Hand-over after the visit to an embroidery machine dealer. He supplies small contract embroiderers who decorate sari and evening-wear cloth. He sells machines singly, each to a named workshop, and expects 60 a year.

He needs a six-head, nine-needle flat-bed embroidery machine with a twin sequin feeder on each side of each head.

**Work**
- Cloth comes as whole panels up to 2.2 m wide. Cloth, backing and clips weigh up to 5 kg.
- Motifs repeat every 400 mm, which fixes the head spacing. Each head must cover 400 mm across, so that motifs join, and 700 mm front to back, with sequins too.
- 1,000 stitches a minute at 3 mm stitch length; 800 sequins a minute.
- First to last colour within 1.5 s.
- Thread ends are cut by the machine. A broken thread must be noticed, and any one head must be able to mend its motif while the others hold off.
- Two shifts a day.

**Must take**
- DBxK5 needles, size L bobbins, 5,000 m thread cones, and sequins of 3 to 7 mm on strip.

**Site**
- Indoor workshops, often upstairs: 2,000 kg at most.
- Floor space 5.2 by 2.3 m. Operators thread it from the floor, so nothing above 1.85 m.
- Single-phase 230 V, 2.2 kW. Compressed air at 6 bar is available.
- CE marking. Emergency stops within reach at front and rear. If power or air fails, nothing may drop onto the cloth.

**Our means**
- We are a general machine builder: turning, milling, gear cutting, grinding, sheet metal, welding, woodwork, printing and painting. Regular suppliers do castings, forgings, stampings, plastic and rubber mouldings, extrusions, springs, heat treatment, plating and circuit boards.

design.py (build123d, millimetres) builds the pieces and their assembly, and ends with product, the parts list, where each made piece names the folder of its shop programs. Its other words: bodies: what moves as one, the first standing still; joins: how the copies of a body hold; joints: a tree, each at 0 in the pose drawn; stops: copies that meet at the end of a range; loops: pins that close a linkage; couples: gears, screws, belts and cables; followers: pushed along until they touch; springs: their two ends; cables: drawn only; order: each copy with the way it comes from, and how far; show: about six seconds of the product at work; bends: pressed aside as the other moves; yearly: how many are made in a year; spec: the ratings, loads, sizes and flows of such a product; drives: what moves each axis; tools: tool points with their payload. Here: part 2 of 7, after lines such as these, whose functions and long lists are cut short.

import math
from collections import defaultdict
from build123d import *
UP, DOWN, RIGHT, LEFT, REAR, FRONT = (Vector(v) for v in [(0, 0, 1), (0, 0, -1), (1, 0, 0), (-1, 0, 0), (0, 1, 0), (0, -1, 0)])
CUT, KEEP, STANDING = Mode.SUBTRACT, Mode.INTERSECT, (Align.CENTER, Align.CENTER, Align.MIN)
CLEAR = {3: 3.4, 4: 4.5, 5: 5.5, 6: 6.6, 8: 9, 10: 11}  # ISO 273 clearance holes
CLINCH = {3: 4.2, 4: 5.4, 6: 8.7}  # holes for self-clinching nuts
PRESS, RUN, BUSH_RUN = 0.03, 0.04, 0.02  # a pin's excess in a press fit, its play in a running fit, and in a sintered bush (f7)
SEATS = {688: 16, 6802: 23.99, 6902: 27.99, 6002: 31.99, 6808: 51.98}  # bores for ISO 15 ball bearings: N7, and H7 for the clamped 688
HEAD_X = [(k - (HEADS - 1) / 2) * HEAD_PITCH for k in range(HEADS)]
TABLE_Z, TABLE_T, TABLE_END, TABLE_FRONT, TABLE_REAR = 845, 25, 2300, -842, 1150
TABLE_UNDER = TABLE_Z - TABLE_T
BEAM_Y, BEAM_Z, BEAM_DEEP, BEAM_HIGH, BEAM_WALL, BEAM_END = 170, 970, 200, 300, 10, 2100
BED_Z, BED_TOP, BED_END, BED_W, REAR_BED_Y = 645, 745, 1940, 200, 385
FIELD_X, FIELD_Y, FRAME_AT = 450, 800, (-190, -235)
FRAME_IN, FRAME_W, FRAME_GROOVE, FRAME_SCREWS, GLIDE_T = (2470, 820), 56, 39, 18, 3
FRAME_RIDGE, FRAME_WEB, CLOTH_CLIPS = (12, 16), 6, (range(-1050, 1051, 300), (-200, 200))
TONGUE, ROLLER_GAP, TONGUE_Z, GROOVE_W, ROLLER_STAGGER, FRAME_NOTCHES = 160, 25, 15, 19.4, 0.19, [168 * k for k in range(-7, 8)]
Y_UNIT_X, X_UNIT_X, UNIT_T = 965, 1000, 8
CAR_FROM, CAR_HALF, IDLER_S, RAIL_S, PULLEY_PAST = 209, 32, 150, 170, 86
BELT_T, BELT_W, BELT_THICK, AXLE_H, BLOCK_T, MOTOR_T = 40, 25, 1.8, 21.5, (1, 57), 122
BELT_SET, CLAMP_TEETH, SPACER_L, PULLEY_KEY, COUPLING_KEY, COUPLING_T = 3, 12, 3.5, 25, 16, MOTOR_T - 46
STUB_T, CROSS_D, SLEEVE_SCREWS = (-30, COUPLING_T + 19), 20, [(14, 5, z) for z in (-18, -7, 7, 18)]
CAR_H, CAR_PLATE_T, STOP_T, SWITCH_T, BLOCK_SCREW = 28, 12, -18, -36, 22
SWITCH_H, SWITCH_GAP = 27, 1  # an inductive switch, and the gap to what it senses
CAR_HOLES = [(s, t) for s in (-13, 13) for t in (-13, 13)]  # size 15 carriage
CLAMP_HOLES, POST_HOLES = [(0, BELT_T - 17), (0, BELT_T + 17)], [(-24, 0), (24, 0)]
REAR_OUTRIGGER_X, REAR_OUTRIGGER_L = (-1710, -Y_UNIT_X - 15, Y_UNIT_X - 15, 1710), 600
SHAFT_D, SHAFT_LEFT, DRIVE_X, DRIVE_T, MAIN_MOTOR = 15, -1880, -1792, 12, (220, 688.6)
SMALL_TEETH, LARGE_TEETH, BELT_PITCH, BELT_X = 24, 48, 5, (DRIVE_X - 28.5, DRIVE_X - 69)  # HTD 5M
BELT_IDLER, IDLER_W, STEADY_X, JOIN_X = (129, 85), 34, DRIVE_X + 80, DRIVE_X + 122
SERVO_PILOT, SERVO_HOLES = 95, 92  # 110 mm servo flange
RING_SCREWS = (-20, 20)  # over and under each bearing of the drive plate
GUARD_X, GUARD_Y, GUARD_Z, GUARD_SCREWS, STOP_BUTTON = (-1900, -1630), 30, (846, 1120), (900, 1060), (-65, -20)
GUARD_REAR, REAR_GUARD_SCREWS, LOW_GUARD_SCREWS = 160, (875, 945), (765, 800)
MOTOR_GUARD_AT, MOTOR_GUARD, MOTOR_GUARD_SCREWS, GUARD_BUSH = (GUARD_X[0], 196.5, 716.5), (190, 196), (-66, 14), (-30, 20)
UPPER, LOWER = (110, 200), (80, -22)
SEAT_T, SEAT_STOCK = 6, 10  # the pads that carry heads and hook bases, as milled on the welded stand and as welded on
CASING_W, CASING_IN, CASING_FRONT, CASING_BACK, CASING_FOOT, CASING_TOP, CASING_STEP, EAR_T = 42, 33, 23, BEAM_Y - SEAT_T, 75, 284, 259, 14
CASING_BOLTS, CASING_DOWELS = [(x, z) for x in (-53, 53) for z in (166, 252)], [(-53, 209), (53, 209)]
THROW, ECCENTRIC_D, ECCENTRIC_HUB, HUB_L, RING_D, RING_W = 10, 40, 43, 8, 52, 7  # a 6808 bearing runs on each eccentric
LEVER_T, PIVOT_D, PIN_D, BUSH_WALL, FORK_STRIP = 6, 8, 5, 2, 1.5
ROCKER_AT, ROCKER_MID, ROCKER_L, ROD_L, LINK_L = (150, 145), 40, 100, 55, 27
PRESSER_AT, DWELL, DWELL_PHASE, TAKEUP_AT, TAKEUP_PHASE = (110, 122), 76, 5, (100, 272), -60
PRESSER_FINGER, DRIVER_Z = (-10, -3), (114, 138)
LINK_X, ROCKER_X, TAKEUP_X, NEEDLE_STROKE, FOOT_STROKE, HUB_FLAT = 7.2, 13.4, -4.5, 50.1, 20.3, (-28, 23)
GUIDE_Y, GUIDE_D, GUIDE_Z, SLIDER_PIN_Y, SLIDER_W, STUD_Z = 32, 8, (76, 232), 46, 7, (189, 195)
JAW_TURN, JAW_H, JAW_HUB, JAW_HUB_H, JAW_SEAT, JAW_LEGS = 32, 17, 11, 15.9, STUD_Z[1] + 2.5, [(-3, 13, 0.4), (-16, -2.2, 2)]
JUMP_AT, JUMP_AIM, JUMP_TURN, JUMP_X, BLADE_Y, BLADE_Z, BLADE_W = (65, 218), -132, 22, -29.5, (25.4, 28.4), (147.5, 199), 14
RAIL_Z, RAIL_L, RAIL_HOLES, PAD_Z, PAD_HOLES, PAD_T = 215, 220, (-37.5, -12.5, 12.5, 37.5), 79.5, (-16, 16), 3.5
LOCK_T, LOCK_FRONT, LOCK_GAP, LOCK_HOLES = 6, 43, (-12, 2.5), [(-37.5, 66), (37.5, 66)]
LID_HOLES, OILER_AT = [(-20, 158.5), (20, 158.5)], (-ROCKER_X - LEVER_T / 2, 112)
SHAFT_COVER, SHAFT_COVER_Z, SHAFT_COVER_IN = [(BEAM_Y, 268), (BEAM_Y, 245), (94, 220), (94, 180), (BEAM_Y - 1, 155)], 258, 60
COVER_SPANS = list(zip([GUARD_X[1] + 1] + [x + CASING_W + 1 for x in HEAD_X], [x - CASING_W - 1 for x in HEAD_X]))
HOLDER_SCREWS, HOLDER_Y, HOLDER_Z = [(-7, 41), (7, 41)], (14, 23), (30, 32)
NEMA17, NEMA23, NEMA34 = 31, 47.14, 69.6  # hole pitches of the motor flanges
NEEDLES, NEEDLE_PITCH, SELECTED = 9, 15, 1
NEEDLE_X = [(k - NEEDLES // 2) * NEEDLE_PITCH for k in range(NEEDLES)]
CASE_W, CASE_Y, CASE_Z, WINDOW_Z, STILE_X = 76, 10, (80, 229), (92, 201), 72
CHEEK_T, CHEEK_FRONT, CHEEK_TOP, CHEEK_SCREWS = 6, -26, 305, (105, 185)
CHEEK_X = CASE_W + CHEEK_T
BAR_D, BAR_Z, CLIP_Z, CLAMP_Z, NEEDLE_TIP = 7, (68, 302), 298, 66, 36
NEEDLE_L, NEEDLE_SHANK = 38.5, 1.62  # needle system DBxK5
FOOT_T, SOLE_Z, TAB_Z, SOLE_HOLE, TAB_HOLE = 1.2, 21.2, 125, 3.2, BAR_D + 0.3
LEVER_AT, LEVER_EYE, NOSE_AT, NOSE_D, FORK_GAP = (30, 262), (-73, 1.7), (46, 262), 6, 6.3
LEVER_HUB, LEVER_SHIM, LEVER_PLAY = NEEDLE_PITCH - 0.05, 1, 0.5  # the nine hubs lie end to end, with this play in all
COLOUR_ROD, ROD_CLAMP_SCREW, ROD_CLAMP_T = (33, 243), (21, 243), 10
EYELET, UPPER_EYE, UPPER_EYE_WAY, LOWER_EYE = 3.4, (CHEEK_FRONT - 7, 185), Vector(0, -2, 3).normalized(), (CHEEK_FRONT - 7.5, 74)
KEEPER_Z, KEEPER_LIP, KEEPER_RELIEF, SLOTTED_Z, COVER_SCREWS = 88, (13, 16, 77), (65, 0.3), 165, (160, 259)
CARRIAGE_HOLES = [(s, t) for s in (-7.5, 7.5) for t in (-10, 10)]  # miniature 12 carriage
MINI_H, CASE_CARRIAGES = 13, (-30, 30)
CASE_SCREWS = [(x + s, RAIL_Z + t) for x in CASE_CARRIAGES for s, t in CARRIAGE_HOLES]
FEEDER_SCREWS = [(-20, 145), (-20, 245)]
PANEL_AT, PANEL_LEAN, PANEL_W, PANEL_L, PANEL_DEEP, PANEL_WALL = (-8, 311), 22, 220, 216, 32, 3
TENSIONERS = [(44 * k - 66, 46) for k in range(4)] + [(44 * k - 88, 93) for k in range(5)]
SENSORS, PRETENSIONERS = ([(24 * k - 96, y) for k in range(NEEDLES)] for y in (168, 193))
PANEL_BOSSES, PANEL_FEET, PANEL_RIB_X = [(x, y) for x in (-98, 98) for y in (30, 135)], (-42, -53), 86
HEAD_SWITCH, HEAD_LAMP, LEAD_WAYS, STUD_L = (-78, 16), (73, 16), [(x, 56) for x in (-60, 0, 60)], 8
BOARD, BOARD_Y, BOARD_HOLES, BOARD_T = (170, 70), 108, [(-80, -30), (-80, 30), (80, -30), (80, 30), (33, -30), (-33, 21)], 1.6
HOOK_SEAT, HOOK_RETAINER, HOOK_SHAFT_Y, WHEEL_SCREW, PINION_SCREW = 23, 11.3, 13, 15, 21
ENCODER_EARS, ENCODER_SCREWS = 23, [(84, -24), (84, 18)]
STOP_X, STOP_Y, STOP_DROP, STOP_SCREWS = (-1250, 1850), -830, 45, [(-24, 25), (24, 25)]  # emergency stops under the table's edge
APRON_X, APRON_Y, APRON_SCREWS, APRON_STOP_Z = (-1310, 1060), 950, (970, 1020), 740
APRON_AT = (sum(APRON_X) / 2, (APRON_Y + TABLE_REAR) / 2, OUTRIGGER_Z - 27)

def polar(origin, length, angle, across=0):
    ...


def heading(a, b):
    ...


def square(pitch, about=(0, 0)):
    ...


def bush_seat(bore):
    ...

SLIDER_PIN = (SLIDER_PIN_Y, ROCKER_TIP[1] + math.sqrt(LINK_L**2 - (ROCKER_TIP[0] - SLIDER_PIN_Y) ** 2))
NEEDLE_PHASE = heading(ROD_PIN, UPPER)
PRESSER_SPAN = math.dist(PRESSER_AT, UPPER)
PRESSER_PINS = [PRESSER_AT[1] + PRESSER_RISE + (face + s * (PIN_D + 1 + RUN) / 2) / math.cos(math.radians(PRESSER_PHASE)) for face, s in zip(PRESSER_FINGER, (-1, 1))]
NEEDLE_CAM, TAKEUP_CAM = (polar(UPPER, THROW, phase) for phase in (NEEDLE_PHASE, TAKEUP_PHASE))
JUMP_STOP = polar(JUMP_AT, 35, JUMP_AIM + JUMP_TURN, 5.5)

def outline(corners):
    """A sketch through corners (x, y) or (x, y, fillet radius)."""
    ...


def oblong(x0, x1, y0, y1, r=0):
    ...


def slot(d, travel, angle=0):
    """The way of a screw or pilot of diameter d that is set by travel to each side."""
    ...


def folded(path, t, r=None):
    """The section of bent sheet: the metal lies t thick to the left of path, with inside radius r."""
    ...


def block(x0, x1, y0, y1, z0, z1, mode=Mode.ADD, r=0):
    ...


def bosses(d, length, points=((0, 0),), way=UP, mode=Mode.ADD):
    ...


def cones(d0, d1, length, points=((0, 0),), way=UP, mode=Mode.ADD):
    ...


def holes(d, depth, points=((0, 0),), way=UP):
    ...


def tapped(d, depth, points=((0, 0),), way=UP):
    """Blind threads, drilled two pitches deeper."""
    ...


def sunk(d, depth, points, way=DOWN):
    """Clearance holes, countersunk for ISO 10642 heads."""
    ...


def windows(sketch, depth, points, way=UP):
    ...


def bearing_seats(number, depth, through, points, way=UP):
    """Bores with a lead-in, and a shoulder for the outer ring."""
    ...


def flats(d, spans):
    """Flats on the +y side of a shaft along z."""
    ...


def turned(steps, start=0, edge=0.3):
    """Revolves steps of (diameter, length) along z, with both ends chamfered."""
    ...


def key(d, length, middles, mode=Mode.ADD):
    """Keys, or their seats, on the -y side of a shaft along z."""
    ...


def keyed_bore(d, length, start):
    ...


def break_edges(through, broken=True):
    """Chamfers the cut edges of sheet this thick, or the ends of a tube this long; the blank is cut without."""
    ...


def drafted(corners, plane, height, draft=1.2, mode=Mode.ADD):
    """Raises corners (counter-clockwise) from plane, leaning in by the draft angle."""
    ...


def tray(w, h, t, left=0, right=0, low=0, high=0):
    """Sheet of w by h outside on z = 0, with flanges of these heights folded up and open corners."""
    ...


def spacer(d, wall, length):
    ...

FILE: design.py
def make_cloth_clip():
    """Its inner leg takes the cloth down onto the table."""
    w, top = FRAME_RIDGE
    with BuildPart() as p:
        extrude(folded([(0.3, 0.6 - GLIDE_T), (0, top), (w, top), (w - 0.3, 7)], 0.6, 3), 145, both=True)
    return p.part


def pulley_s(travel):
    return CAR_FROM + travel + PULLEY_PAST


def rail_holes(travel):
    return [(s, 0) for s in range(RAIL_S + 20, RAIL_S + travel + 70, 120)]  # every second hole of the rail


def stops(travel):
    return [(CAR_FROM - CAR_HALF - 8, STOP_T), (CAR_FROM + travel + CAR_HALF + 8, STOP_T)]


def switches(travel):
    """Their screws; the heads point inward, and are covered 5 before the stops."""
    return [(CAR_FROM - CAR_HALF - 4, SWITCH_T), (CAR_FROM + travel + CAR_HALF + 4, SWITCH_T)]


def drive_base(travel):
    end = pulley_s(travel)
    extrude(outline([(125, -48, 4), (end + 45, -48, 4), (end + 45, MOTOR_T), (end - 45, MOTOR_T), (end - 45, 78, 8), (125, 78, 4)]), -UNIT_T)
    holes(4, UNIT_T, rail_holes(travel) + switches(travel), DOWN)
    holes(5, UNIT_T, [(end + s * BLOCK_SCREW, t + 6) for s in (-1, 1) for t in BLOCK_T], DOWN)
    holes(6, UNIT_T, stops(travel), DOWN)


def make_y_drive_base():
    with BuildPart() as p:
        drive_base(FIELD_Y)
    return p.part


def make_x_drive_base():
    with BuildPart() as p:
        drive_base(FIELD_X)
    return p.part


def make_frame_motor_plate():
    with BuildPart() as p:
        block(-46, 46, -44, 44, 0, 8, r=4)
        holes(73.3, 8)  # NEMA 34 pilot
        holes(5, 8, square(NEMA34))
    return p.part


def make_idler_lug():
    """A jack screw pushes the idler's bolt along the slot to tension the belt."""
    with BuildPart() as p:
        extrude(outline([(-16, -AXLE_H), (22, -AXLE_H), (18, 16, 8), (-16, 16, 4)]), 12)
        windows(slot(CLEAR[8], BELT_SET), 12, [(0, 0)])
        holes(5, 12, [(-16, 0, 6)], RIGHT)
    return p.part


def make_bearing_block():
    with BuildPart() as p:
        block(-28, 28, -AXLE_H, AXLE_H, 0, 12)
        bearing_seats(6002, 10.5, 12, [(0, 0, 12)], DOWN)
        holes(CLEAR[5], 2 * AXLE_H, [(s * BLOCK_SCREW, AXLE_H, 6) for s in (-1, 1)], FRONT)
    return p.part


def frame_rail(travel):
    extrude(Plane.YZ.offset(RAIL_S) * rail_section(15, 15), travel + 80)
    holes(4.5, 15, rail_holes(travel))
    holes(7.5, 5.3, [(s, t, 15) for s, t in rail_holes(travel)], DOWN)


def rail_section(w, h, gap=0):
    half = [(w / 2 + gap, 0), (w / 2 + gap, 0.5 * h), (w / 2 - 1 + gap, 0.62 * h), (w / 2 + gap, 0.74 * h), (w / 2 + gap, h + gap)]
    return outline(half + [(-x, y) for x, y in half[::-1]])


def carriage(length, w, low, high, rail, screw, points, deep):
    block(-length / 2, length / 2, -w / 2, w / 2, low, high, r=1)
    extrude(Plane.YZ * rail_section(*rail, 0.04), length, both=True, mode=CUT)
    holes(screw, deep, [(s, t, high) for s, t in points], DOWN)


def make_y_rail():
    with BuildPart() as p:
        frame_rail(FIELD_Y)
    return p.part


def make_x_rail():
    with BuildPart() as p:
        frame_rail(FIELD_X)
    return p.part


def make_frame_carriage():
    with BuildPart() as p:
        carriage(61, 34, 4.3, CAR_H, (15, 15), 4, CAR_HOLES, 5)
    return p.part


def make_carriage_plate():
    with BuildPart() as p:
        block(-CAR_HALF, CAR_HALF, -44, 64, 0, CAR_PLATE_T, r=4)
        holes(CLEAR[4], CAR_PLATE_T, CAR_HOLES)
        holes(5, CAR_PLATE_T, CLAMP_HOLES)
        holes(6, CAR_PLATE_T, POST_HOLES)
        windows(slot(3.2, BELT_W / 2, 90), 2.2, [(BELT_PITCH * (k - (CLAMP_TEETH - 1) / 2), BELT_T, CAR_PLATE_T) for k in range(CLAMP_TEETH)], DOWN)  # HTD 5M teeth
    return p.part


def make_belt_clamp():
    with BuildPart() as p:
        block(-30, 30, BELT_T - 23, BELT_T + 23, 0, 4, r=3)
        holes(CLEAR[5], 4, CLAMP_HOLES)
    return p.part


def make_tongue_post():
    with BuildPart() as p:
        spacer(12, 2.5, TABLE_Z + TONGUE_Z - BED_TOP - UNIT_T - CAR_H - CAR_PLATE_T)
    return p.part


def make_tongue():
    """Each roller runs on one wall of the groove; the tongue is swivelled in its slot until both touch."""
    half = [(36, 14, 5), (-TONGUE + 50, 14, 20), (-TONGUE + 10, 35, 5), (-TONGUE - 10, 35, 5)]
    with BuildPart() as p:
        extrude(outline(half + [(s, -t, r) for s, t, r in half[::-1]]), 4)
        holes(CLEAR[6], 4, POST_HOLES[:1])
        windows(slot(CLEAR[6], 1, 90), 4, POST_HOLES[1:])
        holes(6, 4, [(s * ROLLER_STAGGER - TONGUE, s * ROLLER_GAP) for s in (-1, 1)])
    return p.part


def make_roller_pin():
    with BuildPart() as p:
        turned([(6.005, 6), (9, 2), (6 + PRESS, 4)])
    return p.part


def pulley_radius(teeth):
    return round(teeth * BELT_PITCH / (2 * math.pi) - 0.57, 1)


def toothed_wheel(teeth, bore):
    """The flanged rim of an HTD pulley, with the belt's middle on z = 0."""
    r = pulley_radius(teeth)
    bosses(2 * r, BELT_W + 2, [(0, 0, -BELT_W / 2 - 1)])
    holes(3, BELT_W + 2, [(*polar((0, 0), r - 0.6, 360 * (k + 0.5) / teeth), -BELT_W / 2 - 1) for k in range(teeth)])
    bosses(2 * r + 5, 1.5, [(0, 0, -15), (0, 0, 13.5)])
    holes(bore, 30, [(0, 0, -15)])


def pulley(teeth, bore):
    toothed_wheel(teeth, bore)
    bosses(31, 10, [(0, 0, -25)])
    keyed_bore(bore, 40, -25)
    holes(5, 15.5, [(0, 15.5, -20)], FRONT)


def make_frame_pulley():
    with BuildPart() as p:
        pulley(SMALL_TEETH, SHAFT_D)
    return p.part


def make_idler_wheel():
    with BuildPart() as p:
        toothed_wheel(SMALL_TEETH, 12.06)
        holes(18.06, 20.1, [(0, 0, -10.05)])
    return p.part


def make_idler_sleeve():
    with BuildPart() as p:
        turned([(12, 7), (18, 20), (12, 7)], -IDLER_W / 2)
        holes(8.4, IDLER_W, [(0, 0, -IDLER_W / 2)])
    return p.part


def belt(*wheels):
    """A toothed belt round wheels (centre, teeth), counter-clockwise."""
    for grow, mode in ((BELT_THICK, Mode.ADD), (0, CUT)):
        rims = [(centre, pulley_radius(teeth) + grow) for centre, teeth in wheels]
        leave = [heading(a, b) - math.degrees(math.acos((r - s) / math.dist(a, b))) for (a, r), (b, s) in zip(rims, rims[1:] + rims[:1])]
        with BuildSketch() as loop:
            with BuildLine():
                for k, rim in enumerate(rims):
                    Line(polar(*rims[k - 1], leave[k - 1]), polar(*rim, leave[k - 1]))
                    ThreePointArc(*[polar(*rim, leave[k - 1] + (leave[k] - leave[k - 1]) % 360 * part) for part in (0, 0.5, 1)])
            make_face()
        extrude(loop.sketch, BELT_W / 2, both=True, mode=mode)


def make_y_belt():
    with BuildPart() as p:
        belt(((IDLER_S, 0), SMALL_TEETH), ((pulley_s(FIELD_Y), 0), SMALL_TEETH))
    return p.part


def make_x_belt():
    with BuildPart() as p:
        belt(((IDLER_S, 0), SMALL_TEETH), ((pulley_s(FIELD_X), 0), SMALL_TEETH))
    return p.part


def make_cross_shaft():
    with BuildPart() as p:
        turned([(CROSS_D, 2 * Y_UNIT_X + STUB_T[0] - STUB_T[1])])
    return p.part


def clamp_sleeve(bore):
    turned([(40, 50)], -25, 0.5)
    holes(SHAFT_D, 25, way=DOWN)
    holes(bore, 25)
    block(0, 21, -0.75, 0.75, -25, 25, CUT)
    holes(9, 15, SLEEVE_SCREWS, REAR)
    holes(CLEAR[5], 5, SLEEVE_SCREWS, FRONT)
    holes(5, 25, SLEEVE_SCREWS, FRONT)


def make_cross_sleeve():
    with BuildPart() as p:
        clamp_sleeve(CROSS_D)
    return p.part


def make_main_sleeve():
    with BuildPart() as p:
        clamp_sleeve(SHAFT_D)
    return p.part


def make_pulley_shaft():
    with BuildPart() as p:
        turned([(SHAFT_D, STUB_T[1] - STUB_T[0])], STUB_T[0])
        key(SHAFT_D, PULLEY_KEY, [BELT_T - 5], CUT)
        key(SHAFT_D, COUPLING_KEY, [COUPLING_T + 9], CUT)
    return p.part


def make_shaft_spacer():
    """Lies between a hub or collar and the inner ring of a 6002 bearing."""
    with BuildPart() as p:
        turned([(20, SPACER_L)])
        holes(SHAFT_D + 0.1, SPACER_L)
    return p.part


def make_coupling():
    with BuildPart() as p:
        turned([(32, 16), (30, 8), (32, 16)])
        keyed_bore(SHAFT_D, 20, 0)
        keyed_bore(14, 20, 20)
        holes(5, 16, [(0, 16, z) for z in (8, 32)], FRONT)
    return p.part


def flanged_motor(side, length, pitch, hole, flange, pilot, shaft):
    """A square motor below z = 0, with screw holes through its flange and its corners cut back behind them."""
    block(-side / 2, side / 2, -side / 2, side / 2, -length, 0, r=4)
    windows(oblong(-side / 6, side / 6, -side / 6, side / 6, 4), length, [(x, y, -flange) for x, y in square(pitch + side / 3 - 2 * hole)], DOWN)
    holes(hole, flange, square(pitch), DOWN)
    bosses(pilot, 1.6)
    shaft_room(shaft)


def shaft_room(d):
    holes(d + 0.1, 9, [(0, 0, -6)])
    holes(d + 4.1, 4.1, [(0, 0, -6.05)])


def motor_shaft(d, length):
    turned([(d + 4, 4), (d, length + 2)], -6)


def make_frame_motor():
    with BuildPart() as p:
        flanged_motor(86, 151, NEMA34, 5.5, 10, 73, 14)
    return p.part


def make_frame_motor_shaft():
    with BuildPart() as p:
        motor_shaft(14, 32)
        key(14, COUPLING_KEY, [23])
    return p.part


def make_limit_switch():
    with BuildPart() as p:
        block(-6, 14, -8, 8, 0, SWITCH_H, r=2)
        block(-6, 4, -8, 8, 10, SWITCH_H, CUT)
        holes(CLEAR[4], 10)
    return p.part


def make_rear_apron(broken=True):
    """Shuts the Y drive's pulleys and cross shaft off from the table's rear edge."""
    w, deep, high = APRON_X[1] - APRON_X[0], TABLE_REAR - APRON_Y, TABLE_UNDER - 1 - APRON_AT[2]
    with BuildPart() as p:
        tray(w, deep, 2, left=high, right=high, high=high)
        break_edges(2, broken)
        holes(CLEAR[5] + 1, 2, [(x - APRON_AT[0], y - APRON_AT[1]) for x in REAR_OUTRIGGER_X[1:3] for y in APRON_SCREWS])
        holes(22.3, 2, [(0, deep / 2, APRON_STOP_Z - APRON_AT[2])], FRONT)  # IEC 60947 button hole
    return p.part


def make_stop_bracket():
    with BuildPart() as p:
        extrude(Plane.YZ * folded([(40, 0), (0, 0), (0, -STOP_DROP - 32)], 2), 35, both=True)
        holes(CLEAR[4], 2, STOP_SCREWS, DOWN)
        holes(22.3, 2, [(0, 0, -STOP_DROP)], REAR)  # IEC 60947 button hole
    return p.part


# ==== Main drive
def make_drive_plate():
    """Motor and idler are set in slots to tension their belts."""
    pull = heading(MAIN_MOTOR, (LOWER[0], TABLE_Z + LOWER[1]))
    with BuildPart() as p:
        extrude(outline([(GUARD_Y, BED_TOP), (BED_W / 2, BED_TOP), (BED_W / 2, 620, 10), (290, 620, 10), (290, TABLE_UNDER - 6), (GUARD_REAR, TABLE_UNDER - 6, 5), (GUARD_REAR, 995),
                         (BEAM_Y, 1000), (BEAM_Y, GUARD_Z[1] - 5), (GUARD_Y, GUARD_Z[1] - 5, 10)]), DRIVE_T)
        bearing_seats(6002, 9, DRIVE_T, [(y, TABLE_Z + z) for y, z in (UPPER, LOWER)])
        holes(4, DRIVE_T, [(y, TABLE_Z + z + up) for y, z in (UPPER, LOWER) for up in RING_SCREWS])
        windows(slot(SERVO_PILOT + 0.5, BELT_SET, pull), DRIVE_T, [MAIN_MOTOR])
        windows(slot(CLEAR[8], BELT_SET, pull), DRIVE_T, square(SERVO_HOLES, MAIN_MOTOR))
        windows(slot(CLEAR[8], 2 * BELT_SET), DRIVE_T, [(BELT_IDLER[0] - 2, TABLE_Z + BELT_IDLER[1])])
        tapped(4, 9, [(GUARD_Y, z, DRIVE_T / 2) for z in GUARD_SCREWS + LOW_GUARD_SCREWS], RIGHT)
        tapped(4, 9, [(GUARD_REAR, z, DRIVE_T / 2) for z in REAR_GUARD_SCREWS], LEFT)
        tapped(4, 9, [(290, MOTOR_GUARD_AT[2] + h, DRIVE_T / 2) for h in MOTOR_GUARD_SCREWS], LEFT)
    return p.part


def make_main_motor():
    with BuildPart() as p:
        flanged_motor(110, 165, SERVO_HOLES, 9, 12, SERVO_PILOT, 19)
        bosses(85, 40, [(0, 0, -165)], DOWN)
    return p.part


def make_main_motor_shaft():
    with BuildPart() as p:
        motor_shaft(19, 55)
        key(19, PULLEY_KEY, [36])
    return p.part


def make_motor_pulley():
    with BuildPart() as p:
        pulley(SMALL_TEETH, 19)
    return p.part


def make_shaft_pulley():
    with BuildPart() as p:
        pulley(LARGE_TEETH, SHAFT_D)
    return p.part


def make_motor_belt():
    with BuildPart() as p:
        belt(((MAIN_MOTOR[0], MAIN_MOTOR[1] - TABLE_Z), SMALL_TEETH), (LOWER, LARGE_TEETH))
    return p.part


def make_shaft_belt():
    with BuildPart() as p:
        belt((LOWER, LARGE_TEETH), (BELT_IDLER, SMALL_TEETH), (UPPER, LARGE_TEETH))
    return p.part


def make_upper_shaft():
    """Its flats lie in one line and time the cams of all heads."""
    with BuildPart() as p:
        turned([(SHAFT_D, HEAD_X[-1] + CASING_W - JOIN_X)])
        flats(SHAFT_D, [[head + x - JOIN_X for x in HUB_FLAT] for head in HEAD_X])
    return p.part


def make_lower_shaft():
    """Ground bar in f7: it slides by hand through the twelve bearings of the hook bases, which bear little more than its weight."""
    with BuildPart() as p:
        turned([(SHAFT_D - BUSH_RUN, HEAD_X[-1] + 66 - JOIN_X)])
        flats(SHAFT_D, [[head - WHEEL_SCREW + x - JOIN_X for x in (-6, 6)] for head in HEAD_X])
    return p.part


def make_drive_stub():
    """Ground bar in f7: it slides through its two bearings into the sleeve, and anaerobic retaining compound is then wicked into both rings."""
    with BuildPart() as p:
        turned([(SHAFT_D - BUSH_RUN, JOIN_X - SHAFT_LEFT)])
        key(SHAFT_D, PULLEY_KEY, [x + 5 - SHAFT_LEFT for x in BELT_X], CUT)
    return p.part


def make_steady_plate():
    """Carries the second bearing of each drive stub."""
    with BuildPart() as p:
        extrude(outline([(50, BED_TOP), (BED_W / 2, BED_TOP), (112, 815, 20), (112, 985, 10), (BEAM_Y, 1000), (BEAM_Y, 1080), (80, 1080, 10), (50, 850, 20)]), DRIVE_T)
        bearing_seats(6002, 9, DRIVE_T, [(y, TABLE_Z + z) for y, z in (UPPER, LOWER)])
    return p.part


def make_pulley_key():
    with BuildPart() as p:
        key(SHAFT_D, PULLEY_KEY, [0])
    return p.part


def make_coupling_key():
    with BuildPart() as p:
        key(SHAFT_D, COUPLING_KEY, [0])
    return p.part


def make_shaft_collar():
    with BuildPart() as p:
        turned([(25, 12)])
        holes(SHAFT_D, 12)
        holes(6, 12.5, [(0, 12.5, 6)], FRONT)
    return p.part


def make_idler_post():
    with BuildPart() as p:
        spacer(20, 5.5, DRIVE_X - BELT_X[1] - IDLER_W / 2)
    return p.part


def make_motor_guard():
    (w, h), deep = MOTOR_GUARD, DRIVE_X + DRIVE_T - MOTOR_GUARD_AT[0]
    with BuildPart() as p:
        tray(w, h, 1.5, left=deep - DRIVE_T - 1, right=deep, low=deep)
        block(-w / 2, 3.5 - w / 2, 0, h / 2, 0, deep, CUT)  # the belt's way
        holes(22, 1.5, [GUARD_BUSH])
        holes(CLEAR[4], 1.5, [(w / 2, up, deep - DRIVE_T / 2) for up in MOTOR_GUARD_SCREWS], LEFT)
    return p.part


def make_rear_guard():
    with BuildPart() as p:
        block(GUARD_X[0] + 3, DRIVE_X + DRIVE_T, GUARD_Z[0], 990, 0, 1.5, r=3)
        holes(CLEAR[4], 1.5, [(DRIVE_X + DRIVE_T / 2, h) for h in REAR_GUARD_SCREWS])
    return p.part


def make_low_guard():
    """Closes the drive between bed and table."""
    with BuildPart() as p:
        extrude(Plane.XY.offset(BED_TOP + 2) * folded([(GUARD_X[0], BED_W / 2), (GUARD_X[0], GUARD_Y - 1.5), (DRIVE_X + DRIVE_T, GUARD_Y - 1.5)], 1.5), TABLE_UNDER - BED_TOP - 4)
        holes(CLEAR[4], 1.5, [(DRIVE_X + DRIVE_T / 2, GUARD_Y, h) for h in LOW_GUARD_SCREWS], FRONT)
    return p.part


def make_belt_guard():
    x, z, deep = sum(GUARD_X) / 2, sum(GUARD_Z) / 2, BEAM_Y - GUARD_Y
    with BuildPart() as p:
        tray(GUARD_X[1] - GUARD_X[0], GUARD_Z[1] - GUARD_Z[0], 1.5, left=deep, right=deep, high=deep)
        windows(oblong(-10, 10, -10, deep, 9), 1.5, [(GUARD_X[1] - x, TABLE_Z + UPPER[1] - z, UPPER[0] - GUARD_Y + 1.5)], LEFT)  # the upper shaft's way
        holes(CLEAR[4], 1.5, [(DRIVE_X + DRIVE_T / 2 - x, h - z) for h in GUARD_SCREWS])
        mirror(about=Plane.XY, mode=Mode.REPLACE)
        holes(22.3, 1.5, [STOP_BUTTON], DOWN)  # IEC 60947 button hole
    return p.part


def make_mushroom_button():
    with BuildPart() as p:
        turned([(22, 20), (30, 8), (20, 10), (40, 14)], -20, 2)
    return p.part


def make_panel_nut():
    with BuildPart() as p:
        with BuildSketch():
            RegularPolygon(13.5, 6, major_radius=False)
            Circle(11, mode=CUT)
        extrude(amount=6)
    return p.part


def make_encoder():
    with BuildPart() as p:
        bosses(36, 20)
        block(-ENCODER_EARS - 4, ENCODER_EARS + 4, -5, 5, 0, 2, r=3)
        holes(CLEAR[3], 2, [(ENCODER_EARS, 0)])
        holes(19.1, 20)
        holes(26.1, 8.1, [(0, 0, 5.95)])
    return p.part


def make_encoder_hub():
    with BuildPart() as p:
        turned([(19, 5), (26, 8), (19, 6.5), (24, 7)], 1)
        holes(SHAFT_D, 28)
        holes(4, 12, [(0, 12, 24)], FRONT)
    return p.part


# ==== Head
CASING_OUTSIDE = [(19, 72, 4), (56, 72, 20), (CASING_BACK + 4, 122, 4), (CASING_BACK + 4, 288, 4), (74, 288, 4), (74, 263, 3), (53, 263, 4), (53, 236, 3), (19, 236, 4)]
CASING_ROOM = [(-5, 88), (58, 88, 20), (174, 135), (192, 135), (192, 266), (153, 266, 5), (153, 312), (30, 312), (30, 250), (47, 241), (47, 208, 4), (-5, 208)]
JUMP_SCREWS = square(NEMA17, JUMP_AT)[:2]


def casing_blank(stock=0):
    """The outside of the head as it is cast, parted at x = 0, with stock on its flanks."""
    with BuildPart() as p:
        for s in (-1, 1):
            drafted(CASING_OUTSIDE, Plane.YZ, s * (CASING_W + stock))
            drafted([(146, 153, 4), (CASING_BACK + 3.5, 153, 4), (CASING_BACK + 3.5, 265, 4), (146, 265, 4)], Plane.YZ, s * 62)
    return p.part


def casing_core():
    with BuildPart() as p:
        for s in (-1, 1):
            drafted(CASING_ROOM, Plane.YZ, s * CASING_IN)
    return p.part


def make_head_casing():
    with BuildPart() as p:
        add(casing_blank())
        add(casing_core(), mode=CUT)
        machined = [(CASING_FRONT, CASING_FOOT), (CASING_BACK, CASING_FOOT), (CASING_BACK, CASING_TOP), (78, CASING_TOP), (78, CASING_STEP), (57, CASING_STEP), (57, GUIDE_Z[1]), (CASING_FRONT, GUIDE_Z[1])]
        extrude(Plane.YZ * outline(machined), 70, both=True, mode=KEEP)
        for s in (-1, 1):
            bearing_seats(6902, 7, CASING_W - CASING_IN, [(s * CASING_W, *UPPER)], LEFT * s)
        holes(PIVOT_D, 2 * CASING_W, [(-CASING_W, *c) for c in (ROCKER_AT, PRESSER_AT, TAKEUP_AT)], RIGHT)
        holes(22.2, 9, [(-CASING_W, *JUMP_AT)], RIGHT)  # NEMA 17 pilot
        holes(CLEAR[3], 9, [(-CASING_W, *c) for c in JUMP_SCREWS], RIGHT)
        holes(9, 9, [(CASING_W, *c) for c in JUMP_SCREWS], LEFT)  # the driver reaches the motor's screws here
        holes(2.98, 9, [(-CASING_W, *JUMP_STOP)], RIGHT)
        holes(GUIDE_D, 160, [(0, GUIDE_Y, GUIDE_Z[1])], DOWN)
        holes(3.5, 25, [(0, GUIDE_Y + 8.5, GUIDE_Z[1])], DOWN)  # oil hole for slider, guide rod and presser driver
        holes(4, 9, [(0, CASING_FRONT, 226)], REAR)
        holes(CLEAR[8], 20, [(x, CASING_BACK, z) for x, z in CASING_BOLTS], FRONT)
        holes(6.02, 20, [(x, CASING_BACK, z) for x, z in CASING_DOWELS], FRONT)
        holes(15, 6, [(x, CASING_BACK - EAR_T, z) for x, z in CASING_BOLTS], FRONT)
        tapped(3, 8, [(x, CASING_FRONT, RAIL_Z) for x in RAIL_HOLES] + [(x, CASING_FRONT, PAD_Z) for x in PAD_HOLES], REAR)
        tapped(3, 8, [(x, y, CASING_FOOT) for x, y in HOLDER_SCREWS])
        tapped(4, 8, [(x, y, CASING_STEP) for x, y in LOCK_HOLES] + [(x, y, CASING_TOP) for x, y in LID_HOLES], DOWN)
    return p.part


def make_head_pad():
    """All six are milled to one plane and reamed in one line, in the same set-up as the hook pads and the drive plate's seats."""
    with BuildPart() as p:
        block(-64, 64, 148, 270, 0, SEAT_T, r=5)
        holes(CLEAR[8], SEAT_T, CASING_BOLTS)
        holes(5.98, SEAT_T, CASING_DOWELS)
    return p.part


def make_head_lid():
    with BuildPart() as p:
        block(-CASING_W, CASING_W, 84, BEAM_Y - 1, 0, 1.5, r=3)
        holes(CLEAR[4], 1.5, LID_HOLES)
        holes(6.3, 1.5, [OILER_AT])
    return p.part


def make_wick_oiler():
    """Its wick ends over the presser cam, which throws the oil round the casing."""
    with BuildPart() as p:
        turned([(4, 43), (6.35, 5), (12, 10), (13, 2)], -48)
    return p.part


def shaft_cover(span, notched):
    """Closes the upper shaft in against the beam; its ends are notched for the heads' ears."""
    length = span[1] - span[0]
    extrude(Plane.YZ * folded(SHAFT_COVER[::-1], 1), length)
    for end in notched:
        extrude(Plane.YZ.offset(end * length) * outline([(BEAM_Y + 1, 140), (BEAM_Y + 1, 280), (122.5, 280), (149, UPPER[1]), (129, 140)]), 23, both=True, mode=CUT)
    holes(CLEAR[4], 1, [(x, BEAM_Y, SHAFT_COVER_Z) for x in (SHAFT_COVER_IN, length - SHAFT_COVER_IN)], FRONT)


def make_shaft_cover():
    with BuildPart() as p:
        shaft_cover(COVER_SPANS[1], (0, 1))
    return p.part


def make_end_shaft_cover():
    with BuildPart() as p:
        shaft_cover(COVER_SPANS[0], [1])
    return p.part


def make_lock_rail(milled=True):
    """Holds the forks of the idle take-up levers in line with the rocker's nose, which stands in its gap; the gap's ends lead the forks on."""
    (left, right), y = LOCK_GAP, LOCK_FRONT
    with BuildPart() as p:
        extrude(outline([(-132, y, 2), (left, y), (left, 68, 2), (right, 68, 2), (right, y), (118, y, 2), (118, 60, 4), (50, 76, 10), (-50, 76, 10), (-132, 60, 4)]), LOCK_T)
        ends = [[(x + 3 * s, 0), (x, 1), (x, LOCK_T - 1), (x + 3 * s, LOCK_T)] for x, s in ((left, -1), (right, 1))]
        if milled:
            windows(outline(ends[1] + ends[0][::-1]), 14, [(0, y + 14, 0)], FRONT)
        holes(CLEAR[4], LOCK_T, LOCK_HOLES)
    return p.part


def eccentric(phase):
    """Its set screw stands along +y, on the shaft's flat, and so gives it its phase."""
    (x, y), rim = polar((0, 0), -THROW, phase), ECCENTRIC_HUB / 2
    turned([(ECCENTRIC_HUB, HUB_L), (ECCENTRIC_D + 0.01, RING_W)], -HUB_L)  # k5
    holes(SHAFT_D, HUB_L + RING_W, [(x, y, -HUB_L)])
    holes(5, rim - y, [(x, y, -HUB_L / 2)], REAR)


def make_eccentric():
    with BuildPart() as p:
        eccentric(180 - NEEDLE_PHASE)
    return p.part


def make_takeup_eccentric():
    with BuildPart() as p:
        eccentric(TAKEUP_PHASE)
    return p.part

def make_presser_cam():
    """A three-cornered cam of constant breadth: the foot dwells at the top, and again on the cloth while the needle is in it."""
    high, low, half = RING_D / 2 + THROW, RING_D / 2 - THROW, DWELL / 2
    reach = THROW / (1 - math.sin(math.radians(half)))
    first, second = (polar((0, 0), reach, DWELL_PHASE + s * half) for s in (1, -1))
    arcs = [((0, 0), high, -half, half), (first, high - reach, half, 90), (second, reach + low, 90, 180 - half),
            ((0, 0), low, 180 - half, 180 + half), (first, reach + low, 180 + half, 270), (second, high - reach, 270, 360 - half)]
    with BuildPart() as p:
        with BuildSketch():
            with BuildLine():
                for centre, r, start, end in arcs:
                    CenterArc(centre, r, DWELL_PHASE + start, end - start)
            make_face()
        extrude(amount=LEVER_T + 0.2)
        bosses(28, HUB_L, way=DOWN)
        holes(SHAFT_D, 2 * HUB_L, [(0, 0, -HUB_L)])
        holes(5, 14, [(0, 0, -HUB_L / 2)], REAR)
    return p.part


def make_needle_rod():
    with BuildPart() as p:
        extrude(outline([(-8.5, -8, 7.5), (36, -10), (36, 10), (-8.5, 8, 7.5)]), LEVER_T)
        bosses(RING_D + 12, LEVER_T, [(ROD_L, 0)])
        holes(SEATS[6808], LEVER_T, [(ROD_L, 0)])
        holes(bush_seat(PIN_D + 1), LEVER_T)
    return p.part


def make_needle_rocker():
    with BuildPart() as p:
        extrude(outline([(-10.5, -10.5, 10), (ROCKER_L + 6.5, -6, 5.5), (ROCKER_L + 6.5, 6, 5.5), (ROCKER_MID, 7.3, 40), (-10.5, 10.5, 9.5)]), LEVER_T)  # waisted for the presser lever's pivot
        holes(bush_seat(PIVOT_D), LEVER_T)
        holes(PIN_D, LEVER_T, [(ROCKER_MID, 0), (ROCKER_L, 0)])
    return p.part


def make_needle_link():
    with BuildPart() as p:
        block(-7.5, LINK_L + 7.5, -7.5, 7.5, 0, LEVER_T, r=7)
        holes(bush_seat(PIN_D + 1), LEVER_T, [(0, 0), (LINK_L, 0)])
    return p.part


def make_link_pin():
    with BuildPart() as p:
        turned([(PIN_D + PRESS, 6), (PIN_D + 1 - BUSH_RUN, LEVER_T + 0.3), (9, 2)], -6)
    return p.part


def pivot_pin(lever_x):
    """It slips through the lever's bush and is pressed into the last wall, with a DIN 6799 groove on each side of the bush."""
    d, bush, wall = PIVOT_D - BUSH_RUN, PIVOT_D + 0.1, CASING_W - CASING_IN
    left, right = (CASING_W + s * (lever_x + LEVER_T / 2) - bush / 2 - 0.75 for s in (1, -1))
    turned([(d, left), (6, 0.75), (d, bush), (6, 0.75), (d, right - wall), (PIVOT_D + 0.02, wall)], -CASING_W, 0.5)


def make_rocker_pivot():
    with BuildPart() as p:
        pivot_pin(ROCKER_X)
    return p.part


def make_takeup_pivot():
    with BuildPart() as p:
        pivot_pin(TAKEUP_X)
    return p.part


def fork(angle, span, past, lining=0):
    """The corners of a fork round a cam or roller, span away, counter-clockwise."""
    gap = RING_D / 2 + RUN
    half = [(span - 51, 7, 8), (span - 41, gap + 6, 14), (span + past, gap + 6, 2), (span + past, gap + lining, 1), (span - 39, gap + lining, 13)]
    return [(*polar((0, 0), s, angle, -t), r) for s, t, r in half] + [(*polar((0, 0), s, angle, t), r) for s, t, r in half[::-1]]


def make_presser_lever():
    """Its fork takes the cam; its finger runs between the two pins of the driver."""
    tip, (low, high) = GUIDE_Y - PRESSER_AT[0] - 7, PRESSER_FINGER
    with BuildPart() as p:
        extrude(outline([(10.5, low, 9), *fork(90, PRESSER_SPAN, 27, FORK_STRIP), (-9, 7, 10), (tip + 20, high, 20), (tip, high, 3), (tip, low, 3)]), LEVER_T)
        holes(bush_seat(PIVOT_D), LEVER_T)
    return p.part


def make_fork_strip():
    """Lines a prong of the presser lever. It is ground to give the cam its play, so the fork needs no quench."""
    with BuildPart() as p:
        block(-RING_D / 2, RING_D / 2, -LEVER_T / 2, LEVER_T / 2, 0, FORK_STRIP, r=0.5)
    return p.part


def make_takeup_rocker():
    """Both ends of its nose are tapered, to lead the levers' forks on."""
    (x, y), end, r = (NOSE_AT[0] - TAKEUP_AT[0], NOSE_AT[1] - TAKEUP_AT[1]), LOCK_GAP[0] + 1 - TAKEUP_X, NOSE_D / 2
    prongs, neck = fork(heading(TAKEUP_AT, TAKEUP_CAM), math.dist(TAKEUP_AT, UPPER), 15), r - 0.6
    side = [(neck, end), (r, end + 2), (r, LEVER_T - 2), (neck, LEVER_T)]
    with BuildPart() as p:
        bosses(NOSE_D, LEVER_T - end, [(x, y, end)])
        extrude(Plane.YZ.offset(x) * outline([(y + t, z) for t, z in side] + [(y - t, z) for t, z in side[::-1]]), NOSE_D, both=True, mode=KEEP)
        extrude(outline([*prongs, (9, 10, 9), (-37, 4, 5), (-42, y + neck, 4.5), (x, y + neck), (x, y - neck), (-39, y - neck, 3), (-33.5, -2, 4.5), (-8.5, -5, 6)]), LEVER_T)
        holes(bush_seat(PIVOT_D), LEVER_T)
    return p.part


def make_guide_rod():
    with BuildPart() as p:
        turned([(GUIDE_D, GUIDE_Z[1] - GUIDE_Z[0])])
    return p.part


def make_needle_slider():
    low, high = STUD_Z[0] - 5, STUD_Z[1] + 5
    with BuildPart() as p:
        extrude(Plane.YZ * outline([(-7, low - 8), (19, low - 8, 3), (19, high + 6, 3), (-7, high + 6), (-7, high), (10, high, 2.6), (10, low, 2.6), (-7, low)]), SLIDER_W, both=True)
        holes(GUIDE_D + RUN, 30, [(0, 0, low - 8)])
        holes(PIN_D, 2 * SLIDER_W, [(SLIDER_W, SLIDER_PIN[0] - GUIDE_Y, SLIDER_PIN[1])], LEFT)
        holes(1.5, 12, [(JAW_LEGS[0][0], 19, JAW_SEAT + JAW_LEGS[0][2])], FRONT)  # for the jaw spring's leg
    return p.part


def make_driver_jaw():
    """Takes the selected bar's stud, while its spring holds its tail on the slider's flank.

    The jump arm twists it aside by its fin; rising empty, its ramp leads it round the stud again."""
    low, floor, lip = STUD_Z[0] - 4.95, STUD_Z[0] - 0.03, STUD_Z[1] + 0.2
    tail = [(-SLIDER_W, 6.5, 2.1), (-SLIDER_W, 13.5, 0.5), (-SLIDER_W - 3, 13.5, 1), (-SLIDER_W - 3, 2, 2.1)]
    mouth = [(-6, floor - 2), (-2.6, floor), (2.6, floor), (6, floor - 2), (6, lip + 2), (2.6, lip), (-1.2, lip), (-2.2, lip + 0.6), (-2.2, lip + 0.9), (2.6, lip + 6), (-6, lip + 6)]
    with BuildPart() as p:
        extrude(Pos(0, 0, low) * outline([(-4, -17, 0.5), (4, -17, 0.5), (6.5, 0, 10), (6.5, 6.5, 5.5), *tail, (-21, 2, 1), (-21, -2, 1), (-7, -2, 3), (-4, -9, 6)]), JAW_H)
        block(-10.5, 8, -10, 15, JAW_SEAT, low + JAW_H, CUT)
        bosses(JAW_HUB, JAW_HUB_H, [(0, 0, low)])
        windows(outline(mouth), 7, [(0, -11, 0)], FRONT)  # flared to both sides for the studs of a colour change
        holes(GUIDE_D + 0.06, 16, [(0, 0, low)])
    return p.part


def make_jaw_spring():
    """One leg stands in the slider's back, the other presses on the front of the jaw's fin."""
    with BuildPart() as p:
        spacer(JAW_HUB + 1.8, 0.6, 2.4)
        for tip, angle in zip(map(Vector, JAW_LEGS), (119.5, 215)):
            root = Vector(*polar((0, 0), JAW_HUB / 2 + 0.6, angle), tip.Z)
            bosses(0.6, (tip - root).length, [root], tip - root)
    return p.part


def make_presser_driver():
    tab, (low, high) = TAB_Z + FOOT_T, DRIVER_Z
    with BuildPart() as p:
        extrude(Plane.YZ.offset(0.2 - ROCKER_X) * outline([(-7, low), (7, low), (7, high), (-7, high), (-26.5, tab + 3), (-26.5, tab), (-7, tab, 4.5)]), ROCKER_X + 6.3)
        block(-20, -6.5, -27, -17, 110, 140, CUT)
        for s in (-1, 1):  # lead-ins for the feet's tabs at a colour change
            windows(outline([(4.5 * s, tab), (6.5 * s, tab), (6.5 * s, tab + 1)]), 6, [(0, -20.5, 0)], FRONT)
        holes(GUIDE_D + RUN, high - low, [(0, 0, low)])
        holes(PIN_D, 12, [(0.2 - ROCKER_X, 0, z) for z in PRESSER_PINS], RIGHT)
    return p.part


def make_jump_arm():
    """As it stands in a jump: its blade is upright, and holds the jaw's fin aside over the slider's whole stroke."""
    (front, back), (low, high), aim = (y - JUMP_AT[0] for y in BLADE_Y), (z - JUMP_AT[1] for z in BLADE_Z), math.radians(JUMP_AIM)

    def edge(side):
        end = (back + 4 * side * math.sin(aim)) / math.cos(aim)
        return [(*polar((0, 0), s, JUMP_AIM, side * t), r) for s, t, r in ((-7, 7, 6), (5, 7, 6), (13, 4, 6), (end, 4, 3.1))]
    with BuildPart() as p:
        extrude(outline([*edge(-1), (back, high), (front, high), (front, low), (back, low), *edge(1)[::-1]]), 6)
        block(front, back, low, high, 0, BLADE_W)
        holes(5, 6)
        holes(3, 7, [(0, 0, 3)], polar((0, 0), -1, JUMP_AIM))
    return p.part


def stepper(length):
    """A NEMA 17 motor below z = 0."""
    extrude(outline([polar((0, 0), 21.15, 90 * k, t) for k in range(4) for t in (-16.65, 16.65)]), -length)
    bosses(22, 2)
    holes(3, 4.5, square(NEMA17), DOWN)
    shaft_room(5)


def make_jump_motor():
    with BuildPart() as p:
        stepper(34)
    return p.part


def make_stepper_shaft():
    with BuildPart() as p:
        motor_shaft(5, 20)
    return p.part


def mini_rail(length, screws):
    extrude(Plane.YZ * rail_section(12, 8), length / 2, both=True)
    holes(3.5, 8, [(s, 0) for s in screws])
    holes(6, 4.5, [(s, 0, 8) for s in screws], DOWN)


def make_case_rail():
    with BuildPart() as p:
        mini_rail(RAIL_L, RAIL_HOLES)
    return p.part


def make_mini_carriage():
    with BuildPart() as p:
        carriage(34.7, 27, 3, MINI_H, (12, 8), 3, CARRIAGE_HOLES, 3.5)
    return p.part


def make_lower_guide():
    """Its groove takes the keeper's lip, and holds the foot of the case to front and rear."""
    (near, far, tip), face = KEEPER_LIP, CASE_Y + 0.3
    section = [(face, 73), (CASING_FRONT, 73), (CASING_FRONT, 83.5), (far + 0.05, 83.5), (far + 0.05, tip - 0.5), (near - 0.05, tip - 0.5), (near - 0.05, 83.5), (face, 83.5)]
    with BuildPart() as p:
        extrude(Plane.YZ * outline(section), 25, both=True)
        for s in (-1, 1):
            block(*sorted((11 * s, 26 * s)), face, far + 0.05, 73, 84, CUT)
        holes(CLEAR[3], PAD_T, [(x, CASING_FRONT, PAD_Z) for x in PAD_HOLES], FRONT)
        holes(6, 5, [(x, CASING_FRONT - PAD_T, PAD_Z) for x in PAD_HOLES], FRONT)
    return p.part


def make_thread_holder():
    """The catcher draws the cut thread back under its strip of hook tape."""
    with BuildPart() as p:
        extrude(Plane.YZ * folded([(HOLDER_Y[0], HOLDER_Z[1]), (27, HOLDER_Z[1]), (27, CASING_FOOT - 1.5), (47, CASING_FOOT - 1.5)], 1.5), 12, both=True)
        holes(CLEAR[3], 1.5, [(*screw, CASING_FOOT) for screw in HOLDER_SCREWS], DOWN)
    return p.part


def make_holder_tape():
    with BuildPart() as p:
        block(-12, 12, *HOLDER_Y, *HOLDER_Z)
    return p.part


# ==== Needle case
def make_needle_case():
    with BuildPart() as p:
        block(-CASE_W, CASE_W, -CASE_Y, CASE_Y, *CASE_Z)
        windows(oblong(-68, 68, *WINDOW_Z, 3), 2 * CASE_Y, [(0, CASE_Y, 0)], FRONT)
        windows(oblong(-3.1, 3.1, CASE_Z[0] - 1, WINDOW_Z[0] + 1), 1.4, [(x, CASE_Y, 0) for x in NEEDLE_X], FRONT)  # ways of the presser feet
        holes(BAR_D + RUN, CASE_Z[1] - CASE_Z[0], [(x, 0, CASE_Z[1]) for x in NEEDLE_X], DOWN)
        holes(CLEAR[3], 2 * CASE_Y, [(x, -CASE_Y, z) for x, z in CASE_SCREWS], REAR)
        holes(6, 3, [(x, -CASE_Y, z) for x, z in CASE_SCREWS], REAR)
        for s in (-1, 1):
            holes(4, 8, [(s * CASE_W, 0, z) for z in CHEEK_SCREWS], LEFT * s)
            holes(CLEAR[3], 2 * CASE_Y, [(s * STILE_X, CASE_Y, KEEPER_Z)], FRONT)
            tapped(3, 7, [(s * STILE_X, -CASE_Y, SLOTTED_Z)], REAR)
    return p.part


def cheek(outer_z, inward):
    """A side plate of the case; its sloping top carries the tension panel."""
    def slope(depth):
        return polar(PANEL_AT, depth, -PANEL_LEAN)
    knee = slope((PANEL_AT[1] - CHEEK_TOP) / math.sin(math.radians(PANEL_LEAN)))
    extrude(outline([(CHEEK_FRONT, CASE_Z[0]), (CASE_Y, CASE_Z[0]), (CASE_Y, 234, 4), (42, 234, 3), (42, 274, 4), (49, 280, 2), (*slope(61), 2), knee, (CHEEK_FRONT, CHEEK_TOP, 2)]), CHEEK_T)
    holes(8, CHEEK_T, [LEVER_AT])
    windows(oblong(-4.75, 20, -4.75, 4.75, 4.7), CHEEK_T, [COLOUR_ROD])  # open to the rear, so that the case comes off alone
    holes(4, CHEEK_T, FEEDER_SCREWS)
    sunk(4, CHEEK_T, [(0, z, outer_z) for z in CHEEK_SCREWS], inward)
    tapped(3, 7, [(CHEEK_FRONT, z, CHEEK_T / 2) for z in COVER_SCREWS], RIGHT)
    tapped(3, 7, [(*slope(-z), CHEEK_T / 2) for z in PANEL_FEET], Vector(*polar((0, 0), 1, -90 - PANEL_LEAN)))


def make_left_cheek():
    with BuildPart() as p:
        cheek(0, UP)
    return p.part


def make_right_cheek():
    with BuildPart() as p:
        cheek(CHEEK_T, DOWN)
        holes(3, 12, [(42, LEVER_AT[1], CHEEK_T / 2)], LEFT)
        holes(4, CHEEK_T, [ROD_CLAMP_SCREW])
    return p.part


def make_keeper_strip():
    """Keeps the presser feet in their ways, with 0.5 of play behind its relief; its lip runs in the lower guide."""
    (near, far, tip), (reach, relief) = KEEPER_LIP, KEEPER_RELIEF
    with BuildPart() as p:
        extrude(Plane.YZ * outline([(CASE_Y, KEEPER_Z - 4), (near, KEEPER_Z - 4), (near, tip), (far, tip), (far, KEEPER_Z + 4), (CASE_Y, KEEPER_Z + 4)]), CASE_W + 2, both=True)
        block(-reach, reach, CASE_Y, CASE_Y + relief, KEEPER_Z - 4, KEEPER_Z + 4, CUT)
        holes(3, far - CASE_Y, [(x, CASE_Y, KEEPER_Z) for x in (-STILE_X, STILE_X)], REAR)
    return p.part


def make_rod_clamp():
    """Ties a case to the colour rod; the case is set to its needle hole before the set screw is tightened."""
    with BuildPart() as p:
        block(ROD_CLAMP_SCREW[0] - COLOUR_ROD[0] - 6, 8, -8, 8, 0, ROD_CLAMP_T, r=3)
        holes(8.1, ROD_CLAMP_T)
        holes(CLEAR[4], ROD_CLAMP_T, [(ROD_CLAMP_SCREW[0] - COLOUR_ROD[0], 0)])
        holes(4, 8, [(0, 8, ROD_CLAMP_T / 2)], FRONT)
    return p.part


def make_slotted_plate():
    with BuildPart() as p:
        block(-CASE_W + 0.2, CASE_W - 0.2, 132, 200, 0, 1.5, r=2)
        windows(oblong(-2.85, 2.85, 137, 196, 2.8), 1.5, [(x, 0) for x in NEEDLE_X])
        holes(CLEAR[3], 1.5, [(x, SLOTTED_Z) for x in (-STILE_X, STILE_X)])
    return p.part


def make_bar_cushion():
    with BuildPart() as p:
        block(-65, 65, -9, 9, 0, WINDOW_Z[1] - STUD_Z[1], r=1)
        holes(7.4, 6, [(x, 0) for x in NEEDLE_X[1:-1]])
        windows(oblong(-8.7, 8.7, -3.7, 3.7, 3.6), 6, [(-65, 0), (65, 0)])
    return p.part


def make_needle_bar():
    with BuildPart() as p:
        turned([(BAR_D, CLIP_Z - BAR_Z[0]), (5, 0.75), (BAR_D, BAR_Z[1] - CLIP_Z - 0.75)])
        holes(1.7, NEEDLE_TIP + NEEDLE_L - BAR_Z[0])
        holes(3.2, BAR_D, [(0, -BAR_D / 2, 3)], REAR)
    return p.part


def make_bar_stud():
    with BuildPart() as p:
        extrude(outline([(-6, -9, 2), (6, -9, 2), (6, 5, 3), (2, 9, 3), (2, 19, 1), (-2, 19, 1), (-2, 9, 3), (-6, 5, 3)]), STUD_Z[1] - STUD_Z[0])
        holes(BAR_D, 6)
        holes(3, 9, [(0, -9, 3)], REAR)
    return p.part


def make_needle_clamp():
    with BuildPart() as p:
        turned([(13, 10)], edge=0.6)
        holes(7.1, 10)
        holes(3, 6.5, [(0, -6.5, 5)], REAR)
    return p.part


def make_needle():
    with BuildPart() as p:
        revolve(Plane.XZ * outline([(0, 0), (0.38, 3), (0.38, 21), (NEEDLE_SHANK / 2, 24), (NEEDLE_SHANK / 2, NEEDLE_L), (0, NEEDLE_L)]), Axis.Z)
        block(-0.15, 0.15, -1, 1, 3.7, 4.7, CUT)
    return p.part


def make_bar_spring():
    with BuildPart() as p:
        spacer(8.5, 0.5, CLIP_Z - CASE_Z[1])
    return p.part


def make_foot_spring():
    with BuildPart() as p:
        spacer(10, 0.7, TAB_Z - WINDOW_Z[0])
    return p.part


def make_presser_foot():
    back = CASE_Y - 0.1
    with BuildPart() as p:
        extrude(Plane.YZ * folded([(-3.5, SOLE_Z), (back, SOLE_Z), (back, TAB_Z + FOOT_T), (-5.5, TAB_Z + FOOT_T)], FOOT_T), 6, both=True)
        stem = [(-3, 20), (3, 20), (3, 25.5, 1), (-1, 27.5, 1), (-1, 38, 2), (3, 44, 2), (3, 74), (5, 76), (5, CASE_Z[0]), (3, CASE_Z[0]), (3, 116), (5.5, 120), (5.5, 130),
                (-5.5, 130), (-5.5, 120), (-3, 116), (-3, CASE_Z[0]), (-5, CASE_Z[0]), (-5, 76), (-4.5, 74), (-4.5, 27, 1), (-3, 25)]  # cranked past the thread catcher
        extrude(Plane.XZ * outline(stem), 12, both=True, mode=KEEP)
        holes(SOLE_HOLE, FOOT_T, [(0, 0, SOLE_Z)])
        holes(TAB_HOLE, FOOT_T, [(0, 0, TAB_Z)])
    return p.part


def make_takeup_lever():
    gap = FORK_GAP / 2
    with BuildPart() as p:
        extrude(outline([(25, gap), (25, 7, 1.5), (4, 8, 10), (-25, 13, 30), (-66, 11, 8), (-78, 2, 3), (-73, -3, 3), (-63, 5, 5), (-26, 5, 20), (-6, -8, 6), (25, -7, 1.5),
                         (25, -gap), (11, -gap, 1.5), (11, gap, 1.5)]), 1.5, both=True)
        for way in (UP, DOWN):
            cones(13, 12.6, LEVER_HUB / 2, way=way)
            cones(8.1, 8.3, NEEDLE_PITCH / 2, way=way, mode=CUT)
        holes(EYELET, 3, [(*LEVER_EYE, -1.5)])
    return p.part


def make_eyelet():
    with BuildPart() as p:
        revolve(Plane.XZ * outline([(0.9, -3.5), (1.3, -4), (1.65, -4), (1.65, 0), (2.5, 0), (2.5, 1), (1.6, 1), (0.9, 0.3)]), Axis.Z)
    return p.part


def make_takeup_shaft():
    with BuildPart() as p:
        turned([(8, 2 * CHEEK_X)])
    return p.part


def make_shim_ring():
    with BuildPart() as p:
        spacer(14, 3, LEVER_SHIM)
    return p.part


def make_upper_cover():
    face = CHEEK_FRONT - 1
    with BuildPart() as p:
        extrude(Plane.YZ * folded([(-10, CHEEK_TOP + 1), (face, CHEEK_TOP + 1), (face, 189), (face - 9, 183)], 1), CHEEK_X, both=True)
        windows(oblong(-2.6, 2.6, 214, 294, 2.5), 1, [(x - NEEDLE_PITCH / 2, face, 0) for x in NEEDLE_X], REAR)
        holes(CLEAR[3], 1, [(s * (CASE_W + CHEEK_T / 2), face, COVER_SCREWS[1]) for s in (-1, 1)], REAR)
        holes(EYELET, 1.2, [(x, *UPPER_EYE) for x in NEEDLE_X], -UPPER_EYE_WAY)
    return p.part


def make_lower_cover():
    face = CHEEK_FRONT - 1
    with BuildPart() as p:
        extrude(Plane.YZ * folded([(face, 185), (face, 74), (face - 10, 74)], 1), CHEEK_X, both=True)
        holes(CLEAR[3], 1, [(s * (CASE_W + CHEEK_T / 2), face, COVER_SCREWS[0]) for s in (-1, 1)], REAR)
        holes(2.5, 1, [(x, face, z) for x in NEEDLE_X for z in (86, 160)], REAR)  # oil holes
        holes(EYELET, 1, [(x, *LOWER_EYE) for x in NEEDLE_X], DOWN)
    return p.part


def panel_body(inset):
    """The tension panel as a solid, or with inset the room inside it."""
    w, y0, y1, r = PANEL_W / 2 - inset, inset, PANEL_L - inset, 14 - inset
    with BuildPart() as p:
        drafted([(-w, y0, r), (w, y0, r), (w, y1, r), (-w, y1, r)], Plane.XY.offset(-PANEL_DEEP), PANEL_DEEP - inset, 2)
        fillet(p.edges().group_by(Axis.Z)[-1], 4.5 - inset)
        if inset:
            cones(7, 6, PANEL_DEEP - inset, [(x, y, -inset) for x, y in PANEL_BOSSES], DOWN, CUT)
            cones(2.4, 2.2, 9, [(x, y, -PANEL_DEEP) for x, y in PANEL_BOSSES])
            cones(8.2, 8, STUD_L - inset, [(x, y, -inset) for x, y in TENSIONERS + SENSORS + PRETENSIONERS], DOWN, CUT)
    return p.part


def make_tension_panel():
    with BuildPart() as p:
        add(panel_body(0))
        add(panel_body(PANEL_WALL), mode=CUT)
        cones(3.1, 3.3, STUD_L, TENSIONERS + SENSORS + PRETENSIONERS, DOWN, CUT)
        holes(6, PANEL_WALL, [HEAD_SWITCH, HEAD_LAMP], DOWN)
    return p.part


def make_panel_back():
    with BuildPart() as p:
        extrude(Plane.YZ * folded([(PANEL_L - 1, -PANEL_DEEP), (0, -PANEL_DEEP), (0, -59)], 2), PANEL_W / 2, both=True)
        extrude(outline([(-90, -1), (90, -1), (90, 6, 1), (109, 12, 5), (109, PANEL_L - 1, 13), (-109, PANEL_L - 1, 13), (-109, 12, 5), (-90, 6, 1)]), -60, mode=KEEP)
        holes(3.2, 2, [(x, y, -PANEL_DEEP) for x, y in PANEL_BOSSES], DOWN)
        holes(CLINCH[3], 2, [(x, BOARD_Y + y, -PANEL_DEEP) for x, y in BOARD_HOLES], DOWN)
        holes(22, 2, [(*way, -PANEL_DEEP) for way in LEAD_WAYS], DOWN)
        holes(CLEAR[3], 2, [(s * (CASE_W + CHEEK_T / 2), 0, z) for s in (-1, 1) for z in PANEL_FEET], REAR)
    return p.part


def make_panel_rib():
    """Ties the panel's back to its foot, beside each cheek."""
    with BuildPart() as p:
        extrude(outline([(2, -25), (10, -25, 5), (180, -5, 2), (180, 0), (5, 0), (2, -3)]), 1, both=True)
    return p.part


def make_head_board():
    with BuildPart() as p:
        block(-BOARD[0] / 2, BOARD[0] / 2, -BOARD[1] / 2, BOARD[1] / 2, 0, BOARD_T)
        holes(3.2, BOARD_T, BOARD_HOLES)
    return p.part


def make_tensioner():
    with BuildPart() as p:
        turned([(4, STUD_L), (22, 4), (8, 1), (21, 3)], -STUD_L)
        cones(15, 12, 14, [(0, 0, 8)])
        holes(5, 4, [(0, 0, 18)])
    return p.part


def make_thread_sensor():
    with BuildPart() as p:
        turned([(4, STUD_L), (15, 3), (10, 2), (15, 2)], -STUD_L)
        holes(8, 1, [(0, 0, 6)])
    return p.part
